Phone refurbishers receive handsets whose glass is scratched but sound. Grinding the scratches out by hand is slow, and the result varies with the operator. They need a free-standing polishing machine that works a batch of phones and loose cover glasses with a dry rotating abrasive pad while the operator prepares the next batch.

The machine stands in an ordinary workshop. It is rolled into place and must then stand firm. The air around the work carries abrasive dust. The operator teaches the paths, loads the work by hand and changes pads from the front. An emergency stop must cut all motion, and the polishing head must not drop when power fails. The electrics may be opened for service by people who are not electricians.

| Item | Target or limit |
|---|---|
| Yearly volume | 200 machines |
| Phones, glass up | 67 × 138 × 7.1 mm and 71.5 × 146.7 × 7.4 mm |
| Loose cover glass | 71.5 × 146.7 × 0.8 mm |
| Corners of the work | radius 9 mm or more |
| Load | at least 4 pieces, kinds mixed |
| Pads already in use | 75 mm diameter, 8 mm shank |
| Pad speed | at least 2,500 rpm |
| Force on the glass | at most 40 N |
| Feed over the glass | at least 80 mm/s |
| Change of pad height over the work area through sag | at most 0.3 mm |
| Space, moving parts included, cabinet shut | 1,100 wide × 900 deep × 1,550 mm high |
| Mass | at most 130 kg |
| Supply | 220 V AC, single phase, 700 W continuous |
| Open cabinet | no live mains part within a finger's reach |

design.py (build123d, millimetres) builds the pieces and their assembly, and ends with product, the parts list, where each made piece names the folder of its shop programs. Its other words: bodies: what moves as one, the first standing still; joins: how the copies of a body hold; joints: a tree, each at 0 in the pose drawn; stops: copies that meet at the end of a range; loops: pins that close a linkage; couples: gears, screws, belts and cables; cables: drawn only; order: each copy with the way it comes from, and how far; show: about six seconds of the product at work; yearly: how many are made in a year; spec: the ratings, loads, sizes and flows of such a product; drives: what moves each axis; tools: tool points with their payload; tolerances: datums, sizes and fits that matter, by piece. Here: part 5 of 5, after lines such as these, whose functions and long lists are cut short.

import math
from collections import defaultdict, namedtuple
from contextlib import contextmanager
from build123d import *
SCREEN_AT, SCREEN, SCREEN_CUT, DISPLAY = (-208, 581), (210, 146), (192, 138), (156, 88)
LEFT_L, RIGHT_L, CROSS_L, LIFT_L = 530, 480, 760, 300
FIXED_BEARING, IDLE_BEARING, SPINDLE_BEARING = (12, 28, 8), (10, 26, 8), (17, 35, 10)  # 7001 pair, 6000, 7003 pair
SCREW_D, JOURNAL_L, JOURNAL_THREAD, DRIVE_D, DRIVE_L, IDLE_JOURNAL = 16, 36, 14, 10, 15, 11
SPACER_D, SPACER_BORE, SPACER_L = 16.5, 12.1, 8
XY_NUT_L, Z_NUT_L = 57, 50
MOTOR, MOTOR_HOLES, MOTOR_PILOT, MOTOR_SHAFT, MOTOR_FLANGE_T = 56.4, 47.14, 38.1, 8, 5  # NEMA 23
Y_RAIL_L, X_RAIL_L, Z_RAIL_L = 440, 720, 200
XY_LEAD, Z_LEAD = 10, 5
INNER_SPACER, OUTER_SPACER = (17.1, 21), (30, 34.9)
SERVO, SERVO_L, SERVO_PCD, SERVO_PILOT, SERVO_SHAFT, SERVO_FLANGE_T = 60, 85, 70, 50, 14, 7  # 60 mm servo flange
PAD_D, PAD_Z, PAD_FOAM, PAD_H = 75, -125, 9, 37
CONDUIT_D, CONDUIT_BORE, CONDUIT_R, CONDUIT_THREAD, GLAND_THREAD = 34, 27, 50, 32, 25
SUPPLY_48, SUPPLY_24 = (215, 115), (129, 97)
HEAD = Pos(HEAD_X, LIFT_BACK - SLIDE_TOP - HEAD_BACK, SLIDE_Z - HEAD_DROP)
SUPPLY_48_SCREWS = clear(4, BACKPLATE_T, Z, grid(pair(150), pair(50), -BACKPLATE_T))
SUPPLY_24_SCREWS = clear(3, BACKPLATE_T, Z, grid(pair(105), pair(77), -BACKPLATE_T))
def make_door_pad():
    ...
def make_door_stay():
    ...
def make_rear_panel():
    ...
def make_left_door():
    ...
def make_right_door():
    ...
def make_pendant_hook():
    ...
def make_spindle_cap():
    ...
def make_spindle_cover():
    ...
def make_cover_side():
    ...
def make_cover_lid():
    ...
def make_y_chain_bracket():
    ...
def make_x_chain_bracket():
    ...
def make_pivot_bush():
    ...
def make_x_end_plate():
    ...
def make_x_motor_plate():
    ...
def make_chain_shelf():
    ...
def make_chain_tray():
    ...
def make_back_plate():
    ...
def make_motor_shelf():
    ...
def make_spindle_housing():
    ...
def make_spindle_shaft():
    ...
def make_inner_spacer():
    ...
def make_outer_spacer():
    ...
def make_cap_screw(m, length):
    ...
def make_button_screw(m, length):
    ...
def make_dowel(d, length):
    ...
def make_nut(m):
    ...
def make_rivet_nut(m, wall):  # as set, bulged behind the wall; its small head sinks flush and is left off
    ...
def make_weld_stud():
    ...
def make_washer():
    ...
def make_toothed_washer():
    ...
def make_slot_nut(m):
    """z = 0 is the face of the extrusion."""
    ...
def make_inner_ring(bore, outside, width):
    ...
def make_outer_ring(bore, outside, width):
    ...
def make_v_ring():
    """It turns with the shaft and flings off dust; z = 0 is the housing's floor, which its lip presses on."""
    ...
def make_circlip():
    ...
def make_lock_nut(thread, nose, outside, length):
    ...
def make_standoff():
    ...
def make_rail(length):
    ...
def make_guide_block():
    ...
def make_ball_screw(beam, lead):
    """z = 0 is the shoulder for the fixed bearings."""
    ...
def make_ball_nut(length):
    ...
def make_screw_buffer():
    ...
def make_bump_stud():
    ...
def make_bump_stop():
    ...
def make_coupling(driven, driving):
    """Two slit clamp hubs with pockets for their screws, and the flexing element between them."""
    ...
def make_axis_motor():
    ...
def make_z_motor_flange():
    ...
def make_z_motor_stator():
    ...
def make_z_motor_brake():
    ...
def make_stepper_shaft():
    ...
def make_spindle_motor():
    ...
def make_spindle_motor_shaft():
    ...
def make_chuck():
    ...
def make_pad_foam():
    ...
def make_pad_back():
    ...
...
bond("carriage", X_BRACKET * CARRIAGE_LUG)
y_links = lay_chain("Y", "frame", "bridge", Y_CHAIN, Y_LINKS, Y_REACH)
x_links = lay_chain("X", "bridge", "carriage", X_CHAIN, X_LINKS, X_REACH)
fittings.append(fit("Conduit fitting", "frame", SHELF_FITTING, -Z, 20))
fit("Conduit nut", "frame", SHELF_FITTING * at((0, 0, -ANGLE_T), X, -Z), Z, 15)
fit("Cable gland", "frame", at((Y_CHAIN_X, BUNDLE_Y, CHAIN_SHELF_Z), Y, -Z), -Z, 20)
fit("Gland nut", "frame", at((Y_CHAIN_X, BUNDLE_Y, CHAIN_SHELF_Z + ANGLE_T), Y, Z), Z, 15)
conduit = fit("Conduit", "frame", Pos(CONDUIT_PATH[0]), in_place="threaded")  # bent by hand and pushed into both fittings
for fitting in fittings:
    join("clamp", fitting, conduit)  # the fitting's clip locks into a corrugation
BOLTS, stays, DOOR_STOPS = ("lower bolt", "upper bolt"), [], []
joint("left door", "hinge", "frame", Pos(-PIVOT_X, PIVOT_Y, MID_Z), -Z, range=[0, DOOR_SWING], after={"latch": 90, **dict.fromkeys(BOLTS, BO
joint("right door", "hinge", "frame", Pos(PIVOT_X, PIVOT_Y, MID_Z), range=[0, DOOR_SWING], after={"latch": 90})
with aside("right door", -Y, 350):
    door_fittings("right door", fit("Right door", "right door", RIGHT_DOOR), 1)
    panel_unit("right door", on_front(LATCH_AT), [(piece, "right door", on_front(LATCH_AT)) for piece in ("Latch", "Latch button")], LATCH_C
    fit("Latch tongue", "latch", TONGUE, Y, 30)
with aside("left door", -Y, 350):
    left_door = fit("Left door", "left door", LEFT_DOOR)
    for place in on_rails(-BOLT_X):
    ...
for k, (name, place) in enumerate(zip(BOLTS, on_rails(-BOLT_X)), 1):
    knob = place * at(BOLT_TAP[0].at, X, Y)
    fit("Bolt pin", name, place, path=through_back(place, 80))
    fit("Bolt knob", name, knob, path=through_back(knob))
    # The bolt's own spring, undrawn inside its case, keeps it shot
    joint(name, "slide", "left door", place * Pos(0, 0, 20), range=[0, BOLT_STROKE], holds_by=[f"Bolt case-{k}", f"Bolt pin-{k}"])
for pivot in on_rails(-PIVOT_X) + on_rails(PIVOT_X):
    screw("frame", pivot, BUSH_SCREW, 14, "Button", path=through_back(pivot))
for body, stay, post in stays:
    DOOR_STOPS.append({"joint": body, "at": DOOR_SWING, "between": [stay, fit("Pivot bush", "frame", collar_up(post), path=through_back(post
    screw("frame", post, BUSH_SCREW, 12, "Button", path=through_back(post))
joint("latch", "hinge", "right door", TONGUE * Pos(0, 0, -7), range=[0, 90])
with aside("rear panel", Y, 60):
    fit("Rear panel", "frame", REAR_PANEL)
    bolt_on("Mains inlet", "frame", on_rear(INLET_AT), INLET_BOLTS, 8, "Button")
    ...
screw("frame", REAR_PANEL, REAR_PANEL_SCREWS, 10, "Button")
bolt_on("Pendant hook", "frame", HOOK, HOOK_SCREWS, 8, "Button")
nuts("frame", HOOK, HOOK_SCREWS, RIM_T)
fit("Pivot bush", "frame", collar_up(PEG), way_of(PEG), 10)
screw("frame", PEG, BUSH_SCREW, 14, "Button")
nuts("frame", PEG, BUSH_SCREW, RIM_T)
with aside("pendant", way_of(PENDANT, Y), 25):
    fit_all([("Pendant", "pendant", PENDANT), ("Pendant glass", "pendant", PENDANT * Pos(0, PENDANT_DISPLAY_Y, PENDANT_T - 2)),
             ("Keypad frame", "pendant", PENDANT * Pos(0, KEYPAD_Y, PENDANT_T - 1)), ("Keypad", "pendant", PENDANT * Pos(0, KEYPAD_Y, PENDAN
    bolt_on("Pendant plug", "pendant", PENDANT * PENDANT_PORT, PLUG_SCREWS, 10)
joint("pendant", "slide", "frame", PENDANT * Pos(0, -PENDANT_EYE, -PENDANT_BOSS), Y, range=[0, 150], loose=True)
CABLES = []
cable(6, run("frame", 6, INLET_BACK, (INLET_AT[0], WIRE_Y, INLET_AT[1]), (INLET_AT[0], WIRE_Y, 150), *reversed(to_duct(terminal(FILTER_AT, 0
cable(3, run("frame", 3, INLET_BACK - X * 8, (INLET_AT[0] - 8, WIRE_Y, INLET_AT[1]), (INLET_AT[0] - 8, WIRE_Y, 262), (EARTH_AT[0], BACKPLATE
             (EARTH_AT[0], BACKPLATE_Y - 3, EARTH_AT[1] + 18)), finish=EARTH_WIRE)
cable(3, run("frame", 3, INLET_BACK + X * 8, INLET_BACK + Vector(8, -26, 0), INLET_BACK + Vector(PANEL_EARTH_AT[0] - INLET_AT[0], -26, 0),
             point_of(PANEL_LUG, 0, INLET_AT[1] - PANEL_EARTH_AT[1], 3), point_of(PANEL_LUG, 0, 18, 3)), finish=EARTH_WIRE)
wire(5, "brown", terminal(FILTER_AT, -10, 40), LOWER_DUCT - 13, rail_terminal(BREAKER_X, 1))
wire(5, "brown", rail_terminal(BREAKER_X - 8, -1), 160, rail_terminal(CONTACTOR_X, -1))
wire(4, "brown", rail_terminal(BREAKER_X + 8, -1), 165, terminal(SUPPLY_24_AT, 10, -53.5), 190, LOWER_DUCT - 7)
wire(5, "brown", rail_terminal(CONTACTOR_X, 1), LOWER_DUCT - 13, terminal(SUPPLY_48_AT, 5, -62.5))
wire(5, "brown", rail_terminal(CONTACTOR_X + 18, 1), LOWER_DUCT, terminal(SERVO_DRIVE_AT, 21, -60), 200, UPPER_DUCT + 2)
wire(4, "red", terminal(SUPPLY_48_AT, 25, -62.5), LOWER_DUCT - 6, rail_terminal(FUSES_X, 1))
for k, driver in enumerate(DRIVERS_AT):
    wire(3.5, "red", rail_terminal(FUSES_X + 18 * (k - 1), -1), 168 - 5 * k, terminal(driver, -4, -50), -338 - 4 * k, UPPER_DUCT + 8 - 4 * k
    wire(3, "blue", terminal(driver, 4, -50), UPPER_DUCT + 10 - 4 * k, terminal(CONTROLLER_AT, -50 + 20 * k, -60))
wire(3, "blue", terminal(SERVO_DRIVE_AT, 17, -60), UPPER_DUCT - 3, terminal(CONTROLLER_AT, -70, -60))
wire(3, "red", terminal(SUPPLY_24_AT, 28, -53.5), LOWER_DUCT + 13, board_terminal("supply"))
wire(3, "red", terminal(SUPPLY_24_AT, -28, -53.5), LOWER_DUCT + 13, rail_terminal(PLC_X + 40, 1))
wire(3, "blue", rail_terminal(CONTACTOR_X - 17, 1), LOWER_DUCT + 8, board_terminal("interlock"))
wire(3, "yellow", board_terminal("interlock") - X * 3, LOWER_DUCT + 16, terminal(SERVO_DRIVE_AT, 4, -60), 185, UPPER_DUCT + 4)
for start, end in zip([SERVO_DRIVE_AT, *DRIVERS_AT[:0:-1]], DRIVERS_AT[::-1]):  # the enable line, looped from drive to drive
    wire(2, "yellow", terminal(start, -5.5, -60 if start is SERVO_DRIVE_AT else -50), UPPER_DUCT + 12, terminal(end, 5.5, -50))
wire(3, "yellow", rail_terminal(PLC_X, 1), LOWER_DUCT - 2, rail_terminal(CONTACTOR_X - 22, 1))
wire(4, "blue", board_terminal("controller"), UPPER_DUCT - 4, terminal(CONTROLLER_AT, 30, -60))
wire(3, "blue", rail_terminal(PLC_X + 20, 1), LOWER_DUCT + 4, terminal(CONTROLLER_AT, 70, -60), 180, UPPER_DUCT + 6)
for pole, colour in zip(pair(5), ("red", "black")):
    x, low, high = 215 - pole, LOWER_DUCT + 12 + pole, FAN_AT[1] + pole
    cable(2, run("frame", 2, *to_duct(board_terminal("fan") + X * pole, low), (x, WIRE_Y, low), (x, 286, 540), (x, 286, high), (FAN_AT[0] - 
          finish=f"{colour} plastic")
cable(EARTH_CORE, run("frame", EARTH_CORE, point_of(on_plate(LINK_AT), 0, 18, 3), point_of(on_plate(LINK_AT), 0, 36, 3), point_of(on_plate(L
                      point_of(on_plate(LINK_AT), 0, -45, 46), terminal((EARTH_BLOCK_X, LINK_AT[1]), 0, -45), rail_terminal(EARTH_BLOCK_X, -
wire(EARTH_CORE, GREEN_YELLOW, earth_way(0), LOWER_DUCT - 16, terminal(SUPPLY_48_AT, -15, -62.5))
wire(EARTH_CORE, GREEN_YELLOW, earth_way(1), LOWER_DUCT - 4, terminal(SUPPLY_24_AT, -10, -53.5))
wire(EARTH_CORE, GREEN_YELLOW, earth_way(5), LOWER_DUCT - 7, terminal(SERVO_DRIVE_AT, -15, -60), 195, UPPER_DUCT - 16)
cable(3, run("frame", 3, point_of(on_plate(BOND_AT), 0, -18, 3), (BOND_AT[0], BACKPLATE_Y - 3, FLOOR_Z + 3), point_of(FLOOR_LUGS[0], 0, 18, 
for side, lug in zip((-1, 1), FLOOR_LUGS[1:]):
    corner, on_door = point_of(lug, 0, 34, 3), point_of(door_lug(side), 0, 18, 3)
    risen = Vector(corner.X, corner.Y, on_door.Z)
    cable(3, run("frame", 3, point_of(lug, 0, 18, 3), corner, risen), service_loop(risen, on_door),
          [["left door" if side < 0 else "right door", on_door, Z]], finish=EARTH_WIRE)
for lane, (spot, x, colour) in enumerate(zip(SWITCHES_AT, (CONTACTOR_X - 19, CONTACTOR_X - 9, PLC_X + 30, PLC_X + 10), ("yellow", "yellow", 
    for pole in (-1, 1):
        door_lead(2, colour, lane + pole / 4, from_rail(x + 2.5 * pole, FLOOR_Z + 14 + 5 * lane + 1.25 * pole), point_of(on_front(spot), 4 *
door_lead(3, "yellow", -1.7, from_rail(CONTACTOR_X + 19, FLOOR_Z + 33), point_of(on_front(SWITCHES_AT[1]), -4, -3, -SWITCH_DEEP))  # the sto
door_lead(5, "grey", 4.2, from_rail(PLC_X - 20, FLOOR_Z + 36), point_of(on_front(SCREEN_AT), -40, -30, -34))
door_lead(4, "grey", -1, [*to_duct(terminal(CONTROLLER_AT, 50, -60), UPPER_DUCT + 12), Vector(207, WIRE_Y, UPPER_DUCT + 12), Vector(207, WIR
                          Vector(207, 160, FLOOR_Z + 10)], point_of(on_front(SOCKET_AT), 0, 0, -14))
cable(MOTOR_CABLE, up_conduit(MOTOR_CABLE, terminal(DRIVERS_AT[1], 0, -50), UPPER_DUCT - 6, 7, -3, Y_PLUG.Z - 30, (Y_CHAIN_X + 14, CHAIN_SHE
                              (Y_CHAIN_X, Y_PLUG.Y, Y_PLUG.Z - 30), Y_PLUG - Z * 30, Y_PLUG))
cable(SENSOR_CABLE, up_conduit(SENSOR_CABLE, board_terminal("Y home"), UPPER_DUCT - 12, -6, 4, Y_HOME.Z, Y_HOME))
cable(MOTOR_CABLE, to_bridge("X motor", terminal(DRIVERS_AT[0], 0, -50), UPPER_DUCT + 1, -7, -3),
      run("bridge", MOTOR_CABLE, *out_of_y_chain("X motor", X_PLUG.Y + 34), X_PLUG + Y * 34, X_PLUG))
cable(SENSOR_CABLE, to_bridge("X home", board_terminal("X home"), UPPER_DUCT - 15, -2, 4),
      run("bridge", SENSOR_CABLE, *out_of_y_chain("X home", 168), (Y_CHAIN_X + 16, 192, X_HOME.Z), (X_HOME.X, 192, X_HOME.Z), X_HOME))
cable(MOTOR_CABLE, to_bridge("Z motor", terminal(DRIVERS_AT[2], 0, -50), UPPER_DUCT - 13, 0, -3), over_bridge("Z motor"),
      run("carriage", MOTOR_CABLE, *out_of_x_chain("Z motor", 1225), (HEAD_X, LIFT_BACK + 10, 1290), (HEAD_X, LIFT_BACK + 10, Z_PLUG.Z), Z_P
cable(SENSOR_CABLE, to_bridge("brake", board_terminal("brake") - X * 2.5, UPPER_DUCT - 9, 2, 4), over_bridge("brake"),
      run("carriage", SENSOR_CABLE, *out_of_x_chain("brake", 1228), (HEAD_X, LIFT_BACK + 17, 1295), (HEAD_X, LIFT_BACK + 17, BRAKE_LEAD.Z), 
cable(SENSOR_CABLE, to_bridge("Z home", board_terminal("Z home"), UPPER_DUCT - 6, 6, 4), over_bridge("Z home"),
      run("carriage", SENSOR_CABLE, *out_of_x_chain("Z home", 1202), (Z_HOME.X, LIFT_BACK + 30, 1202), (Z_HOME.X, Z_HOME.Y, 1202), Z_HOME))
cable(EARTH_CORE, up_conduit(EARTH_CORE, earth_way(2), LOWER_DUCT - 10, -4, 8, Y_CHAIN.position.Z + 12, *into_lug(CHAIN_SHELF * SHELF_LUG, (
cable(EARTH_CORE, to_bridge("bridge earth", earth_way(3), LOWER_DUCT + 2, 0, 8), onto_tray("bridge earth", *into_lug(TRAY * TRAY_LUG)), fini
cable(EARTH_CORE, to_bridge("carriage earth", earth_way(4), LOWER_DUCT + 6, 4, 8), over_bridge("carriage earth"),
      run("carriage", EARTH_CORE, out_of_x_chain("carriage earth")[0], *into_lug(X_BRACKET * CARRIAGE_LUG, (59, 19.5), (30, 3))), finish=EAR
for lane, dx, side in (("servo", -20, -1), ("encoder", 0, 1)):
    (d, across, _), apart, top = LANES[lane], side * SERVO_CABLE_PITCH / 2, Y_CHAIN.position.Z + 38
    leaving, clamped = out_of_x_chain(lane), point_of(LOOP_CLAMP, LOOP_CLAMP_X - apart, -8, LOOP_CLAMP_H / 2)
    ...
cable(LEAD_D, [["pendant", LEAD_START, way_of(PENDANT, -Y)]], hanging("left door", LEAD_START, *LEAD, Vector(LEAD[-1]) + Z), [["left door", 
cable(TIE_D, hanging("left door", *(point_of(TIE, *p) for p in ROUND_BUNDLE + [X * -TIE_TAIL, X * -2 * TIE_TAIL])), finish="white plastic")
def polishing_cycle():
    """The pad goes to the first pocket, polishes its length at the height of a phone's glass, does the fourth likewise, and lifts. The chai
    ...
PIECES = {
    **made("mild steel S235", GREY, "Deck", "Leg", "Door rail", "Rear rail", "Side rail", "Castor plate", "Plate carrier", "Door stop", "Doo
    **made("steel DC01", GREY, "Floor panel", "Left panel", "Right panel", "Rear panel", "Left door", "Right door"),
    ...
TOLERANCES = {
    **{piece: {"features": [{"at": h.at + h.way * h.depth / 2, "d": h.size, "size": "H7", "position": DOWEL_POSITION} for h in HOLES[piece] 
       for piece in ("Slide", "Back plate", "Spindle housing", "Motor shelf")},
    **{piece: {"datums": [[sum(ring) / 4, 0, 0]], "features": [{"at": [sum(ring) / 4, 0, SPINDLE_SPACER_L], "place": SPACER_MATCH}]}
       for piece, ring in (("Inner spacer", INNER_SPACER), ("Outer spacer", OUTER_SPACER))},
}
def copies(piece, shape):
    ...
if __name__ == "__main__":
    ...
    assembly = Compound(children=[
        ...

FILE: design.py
        *copies("X end plate", make_x_end_plate()),  # X end plate
        *copies("X motor plate", make_x_motor_plate()),  # X motor plate
        *copies("Spindle housing", make_spindle_housing()),  # Spindle housing
        *copies("Outer spacer", make_outer_spacer()),  # Outer spacer
        *copies("Inner spacer", make_inner_spacer()),  # Inner spacer
        *copies("Spindle cap", make_spindle_cap()),  # Spindle cap
        *copies("Spindle shaft", make_spindle_shaft()),  # Spindle shaft
        *copies("Back plate", make_back_plate()),  # Back plate
        *copies("Motor shelf", make_motor_shelf()),  # Motor shelf
        *copies("Spindle cover", make_spindle_cover()),  # Spindle cover
        *copies("Cover side", make_cover_side()),  # Cover side
        *copies("Cover lid", make_cover_lid()),  # Cover lid
        *copies("Y chain bracket", make_y_chain_bracket()),  # Y chain bracket
        *copies("Chain shelf", make_chain_shelf()),  # Chain shelf
        *copies("Chain tray", make_chain_tray()),  # Chain tray
        *copies("X chain bracket", make_x_chain_bracket()),  # X chain bracket
        *copies("Right door", make_right_door()),  # Right door
        *copies("Door pad", make_door_pad()),  # Door pad
        *copies("Pivot bush", make_pivot_bush()),  # Pivot bush
        *copies("Door stay", make_door_stay()),  # Door stay
        *copies("Left door", make_left_door()),  # Left door
        *copies("Rear panel", make_rear_panel()),  # Rear panel
        *copies("Pendant hook", make_pendant_hook()),  # Pendant hook
        *copies("Weld stud", make_weld_stud()),  # Weld stud
        *copies("Castor body", make_castor_body()),  # Castor body
        *copies("Castor wheel", make_castor_wheel()),  # Castor wheel
        *copies("Castor foot", make_castor_foot()),  # Castor foot
        *copies("Castor thumb wheel", make_castor_thumb_wheel()),  # Castor thumb wheel
        *copies("Rivet nut M5 for 2", make_rivet_nut(5, 2)),  # Rivet nut M5 for 2
        *copies("Rivet nut M4 for 2", make_rivet_nut(4, 2)),  # Rivet nut M4 for 2
        *copies("Conduit fitting", make_conduit_fitting()),  # Conduit fitting
        *copies("Conduit nut", make_ring_nut(CONDUIT_THREAD)),  # Conduit nut
        *copies("Cable gland", make_cable_gland()),  # Cable gland
        *copies("Gland nut", make_ring_nut(GLAND_THREAD)),  # Gland nut
        *copies("Earth lug", make_earth_lug()),  # Earth lug
        *copies("Toothed washer", make_toothed_washer()),  # Toothed washer
        *copies("Nut M4", make_nut(4)),  # Nut M4
        *copies("Rivet nut M3 for 2", make_rivet_nut(3, 2)),  # Rivet nut M3 for 2
        *copies("Motor supply", make_supply(SUPPLY_48, SUPPLY_48_SCREWS)),  # Motor supply
        *copies("Logic supply", make_supply(SUPPLY_24, SUPPLY_24_SCREWS)),  # Logic supply
        *copies("DIN rail", make_din_rail()),  # DIN rail
        *copies("Stepper driver", make_stepper_driver()),  # Stepper driver
        *copies("Servo drive", make_servo_drive()),  # Servo drive
        *copies("Motion controller", make_motion_controller()),  # Motion controller
        *copies("Mains filter", make_mains_filter()),  # Mains filter
        *copies("Wiring duct", make_wiring_duct()),  # Wiring duct
        *copies("Fuse holder", make_rail_unit(54, 60, 3)),  # Fuse holder
        *copies("Logic controller", make_rail_unit(100, 56, 10)),  # Logic controller
        *copies("Contactor", make_rail_unit(48, 80, 4)),  # Contactor
        *copies("Breaker", make_rail_unit(36, 66, 2)),  # Breaker
        *copies("Earth block", make_rail_unit(30, 46, 5)),  # Earth block
        *copies("Standoff", make_standoff()),  # Standoff
        *copies("Slot nut M4", make_slot_nut(4)),  # Slot nut M4
        *copies("Slot nut M5", make_slot_nut(5)),  # Slot nut M5
        *copies("Y rail", make_rail(Y_RAIL_L)),  # Y rail
        *copies("Y guide block", make_guide_block()),  # Y guide block
        *copies("Y ball screw", make_ball_screw(LEFT_L, XY_LEAD)),  # Y ball screw
        *copies("Y ball nut", make_ball_nut(XY_NUT_L)),  # Y ball nut
        *copies("Bearing 7001 outer ring", make_outer_ring(*FIXED_BEARING)),  # Bearing 7001 outer ring
        *copies("Bearing 7001 inner ring", make_inner_ring(*FIXED_BEARING)),  # Bearing 7001 inner ring
        *copies("Screw buffer", make_screw_buffer()),  # Screw buffer
        *copies("Bump stud", make_bump_stud()),  # Bump stud
        *copies("Bump stop", make_bump_stop()),  # Bump stop
        *copies("Screw lock nut", make_lock_nut(12, SPACER_D, 20, 8)),  # Screw lock nut
        *copies("Bearing 6000 outer ring", make_outer_ring(*IDLE_BEARING)),  # Bearing 6000 outer ring
        *copies("Bearing 6000 inner ring", make_inner_ring(*IDLE_BEARING)),  # Bearing 6000 inner ring
        *copies("Circlip", make_circlip()),  # Circlip
        *copies("Axis coupling", make_coupling(DRIVE_D, MOTOR_SHAFT)),  # Axis coupling
        *copies("Axis motor shaft", make_stepper_shaft()),  # Axis motor shaft
        *copies("Axis motor", make_axis_motor()),  # Axis motor
        *copies("Home sensor", make_home_sensor()),  # Home sensor
        *copies("X rail", make_rail(X_RAIL_L)),  # X rail
        *copies("X guide block", make_guide_block()),  # X guide block
        *copies("Z rail", make_rail(Z_RAIL_L)),  # Z rail
        *copies("Z guide block", make_guide_block()),  # Z guide block
        *copies("Z ball screw", make_ball_screw(LIFT_L, Z_LEAD)),  # Z ball screw
        *copies("Z ball nut", make_ball_nut(Z_NUT_L)),  # Z ball nut
        *copies("Z motor shaft", make_stepper_shaft()),  # Z motor shaft
        *copies("Z motor flange", make_z_motor_flange()),  # Z motor flange
        *copies("Z motor stator", make_z_motor_stator()),  # Z motor stator
        *copies("Z motor brake", make_z_motor_brake()),  # Z motor brake
        *copies("X ball screw", make_ball_screw(CROSS_L, XY_LEAD)),  # X ball screw
        *copies("X ball nut", make_ball_nut(XY_NUT_L)),  # X ball nut
        *copies("Bearing 7003 outer ring", make_outer_ring(*SPINDLE_BEARING)),  # Bearing 7003 outer ring
        *copies("Bearing 7003 inner ring", make_inner_ring(*SPINDLE_BEARING)),  # Bearing 7003 inner ring
        *copies("V-ring", make_v_ring()),  # V-ring
        *copies("Spindle lock nut", make_lock_nut(17, INNER_SPACER[1], 27, 10)),  # Spindle lock nut
        *copies("Spindle coupling", make_coupling(SERVO_SHAFT, SERVO_SHAFT)),  # Spindle coupling
        *copies("Spindle motor", make_spindle_motor()),  # Spindle motor
        *copies("Spindle motor shaft", make_spindle_motor_shaft()),  # Spindle motor shaft
        *copies("Rivet nut M3 for 1.5", make_rivet_nut(3, 1.5)),  # Rivet nut M3 for 1.5
        *copies("Split gland", make_split_gland()),  # Split gland
        *copies("Loop clamp", make_loop_clamp()),  # Loop clamp
        *copies("Servo connector", make_servo_connector()),  # Servo connector
        *copies("Chuck", make_chuck()),  # Chuck
        *copies("Pad shank", make_pad_shank()),  # Pad shank
        *copies("Pad back", make_pad_back()),  # Pad back
        *copies("Pad foam", make_pad_foam()),  # Pad foam
        *copies("Chain moving end", make_chain_end(1)),  # Chain moving end
        *copies("Washer", make_washer()),  # Washer
        *copies("Chain fixed end", make_chain_end(-1)),  # Chain fixed end
        *copies("Chain clamp", make_chain_clamp()),  # Chain clamp
        *copies("Chain link", make_chain_link()),  # Chain link
        *copies("Conduit", make_conduit()),  # Conduit
        *copies("Latch", make_latch()),  # Latch
        *copies("Latch button", make_latch_button()),  # Latch button
        *copies("Panel clamp", make_panel_clamp()),  # Panel clamp
        *copies("Latch tongue", make_latch_tongue()),  # Latch tongue
        *copies("Bolt case", make_bolt_case()),  # Bolt case
        *copies("Touchscreen", make_touchscreen()),  # Touchscreen
        *copies("Touchscreen glass", make_glass(DISPLAY)),  # Touchscreen glass
        *copies("Selector", make_switch_body()),  # Selector
        *copies("Selector knob", make_selector_knob()),  # Selector knob
        *copies("Switch nut", make_ring_nut(22)),  # Switch nut
        *copies("Stop button", make_switch_body()),  # Stop button
        *copies("Stop mushroom", make_stop_mushroom()),  # Stop mushroom
        *copies("Push button", make_switch_body()),  # Push button
        *copies("Button cap", make_button_cap()),  # Button cap
        *copies("Cable clip", make_cable_clip()),  # Cable clip
        *copies("Pendant socket", make_pendant_socket()),  # Pendant socket
        *copies("Pendant plug", make_pendant_plug()),  # Pendant plug
        *copies("Bolt pin", make_bolt_pin()),  # Bolt pin
        *copies("Bolt knob", make_bolt_knob()),  # Bolt knob
        *copies("Mains inlet", make_mains_inlet()),  # Mains inlet

        *copies("Inlet boot", make_inlet_boot()),  # Inlet boot
        *copies("Nut M3", make_nut(3)),  # Nut M3
        *copies("Fan", make_fan()),  # Fan
        *copies("Air filter", make_air_filter()),  # Air filter
        *copies("Nut M5", make_nut(5)),  # Nut M5
        *copies("Pendant", make_pendant()),  # Pendant
        *copies("Pendant glass", make_glass(PENDANT_DISPLAY)),  # Pendant glass
        *copies("Keypad frame", make_keypad_frame()),  # Keypad frame
        *copies("Keypad", make_keypad()),  # Keypad
        *copies("Button screw M4x8", make_button_screw(4, 8)),  # Button screw M4x8
        *copies("Button screw M4x6", make_button_screw(4, 6)),  # Button screw M4x6
        *copies("Button screw M3x6", make_button_screw(3, 6)),  # Button screw M3x6
        *copies("Button screw M4x10", make_button_screw(4, 10)),  # Button screw M4x10
        *copies("Cap screw M6x8", make_cap_screw(6, 8)),  # Cap screw M6x8
        *copies("Cap screw M5x20", make_cap_screw(5, 20)),  # Cap screw M5x20
        *copies("Cap screw M5x16", make_cap_screw(5, 16)),  # Cap screw M5x16
        *copies("Cap screw M5x12", make_cap_screw(5, 12)),  # Cap screw M5x12
        *copies("Cap screw M5x25", make_cap_screw(5, 25)),  # Cap screw M5x25
        *copies("Cap screw M4x12", make_cap_screw(4, 12)),  # Cap screw M4x12
        *copies("Cap screw M4x8", make_cap_screw(4, 8)),  # Cap screw M4x8
        *copies("Cap screw M4x16", make_cap_screw(4, 16)),  # Cap screw M4x16
        *copies("Cap screw M5x22", make_cap_screw(5, 22)),  # Cap screw M5x22
        *copies("Button screw M3x8", make_button_screw(3, 8)),  # Button screw M3x8
        *copies("Button screw M5x12", make_button_screw(5, 12)),  # Button screw M5x12
        *copies("Cap screw M3x10", make_cap_screw(3, 10)),  # Cap screw M3x10
        *copies("Button screw M5x14", make_button_screw(5, 14)),  # Button screw M5x14
        *copies("Button screw M4x30", make_button_screw(4, 30)),  # Button screw M4x30
        *copies("Button screw M4x16", make_button_screw(4, 16)),  # Button screw M4x16
        *copies("Button screw M8x20", make_button_screw(8, 20)),  # Button screw M8x20
        *copies("Dowel 4x12", make_dowel(4, 12)),  # Dowel 4x12
        *copies("Dowel 4x22", make_dowel(4, 22)),  # Dowel 4x22
        *copies("Dowel 4x26", make_dowel(4, 26)),  # Dowel 4x26
        *copies("Dowel 6x10", make_dowel(6, 10)),  # Dowel 6x10
    ])

product = {
    "name": "Gantry screen polishing machine",
    "yearly": 200,
    "pieces": PIECES,
    "tolerances": TOLERANCES,
    "bodies": BODIES,
    "joins": JOINS,
    "joints": JOINTS,
    "stops": [{"joint": "left door", "at": 0, "between": ["Left door-1", door_stops[0]]},
              {"joint": "right door", "at": 0, "between": ["Right door-1", door_stops[0]]}, *DOOR_STOPS],
    "loops": LOOPS,
    "couples": COUPLES,
    "drives": DRIVES,
    "tools": [{"on": "Pad back-1", "at": point_of(HEAD, 0, 0, PAD_Z), "payload_kg": 2}],  # an estimate of the pad and its contact force
    # Rails:
    #   220 V AC, 4 A: fused inlet > mains filter > 30 mA breaker > logic supply, and through the contactor > motor supply and servo drive.
    #   The inlet's back is booted and every other mains terminal is shrouded (IP20), since the doors open without a key.
    #   48 V, 7.3 A: motor supply > three 5 A fuses > stepper drivers.
    #   24 V, 4.5 A: logic supply > interface board, logic controller, touchscreen; the board feeds motion controller, sensors, brake and fan.
    # Loads:
    #   X and Y motors (2.8 A) and their encoders: drivers 1 and 2, one hybrid cable each (4 x 0.75 mm2 and three pairs).
    #   Z motor (2.8 A): driver 3, 4 x 0.75 mm2.  Z brake (0.2 A): the board's relay, in series with an auxiliary contact of the contactor.
    #   Spindle motor (5 A peak, three phases and earth, 0.75 mm2) and its encoder: servo drive, two cables.
    #   The servo drive's torque-reached output goes to the motion controller: it finds the glass, and at 0.5 N m (about 35 N on the pad) stops the feed and lifts Z.
    #   Home sensors: the board's three inputs, passed on to the motion controller.  Fan: the board's fan terminal.
    #   Stop button, first contact, and selector: in series with the contactor's coil, so the stop cuts all drives and closes the brake.
    #   Stop button, second contact, in a cable of its own: in the board's interlock loop, which feeds the brake relay and enables all four drives.
    #   The logic controller feeds the coil, and after a stop feeds it again only on reset and only if the contactor's mirror contact shows it open.
    #   Reset and start buttons, touchscreen: logic controller.  Pendant: motion controller, through the door's socket.
    # Earth: inlet > rear panel and electrical plate > frame > both doors; plate > earth block > both supplies, servo drive, chain shelf, bridge and carriage.
    #   The earth core of the spindle's power cable bonds its motor, and through steel screws in bare threads the head and its cover.
    # Switch, fan and earth wires are single cores; every other cable holds two or more cores and is drawn as one
    "cables": CABLES,
    "order": ORDER,
    "show": polishing_cycle(),
    "spec": {"size": [900, 750, 1400], "volts": 220,
             "watts": 700, "grams": 115000},
}
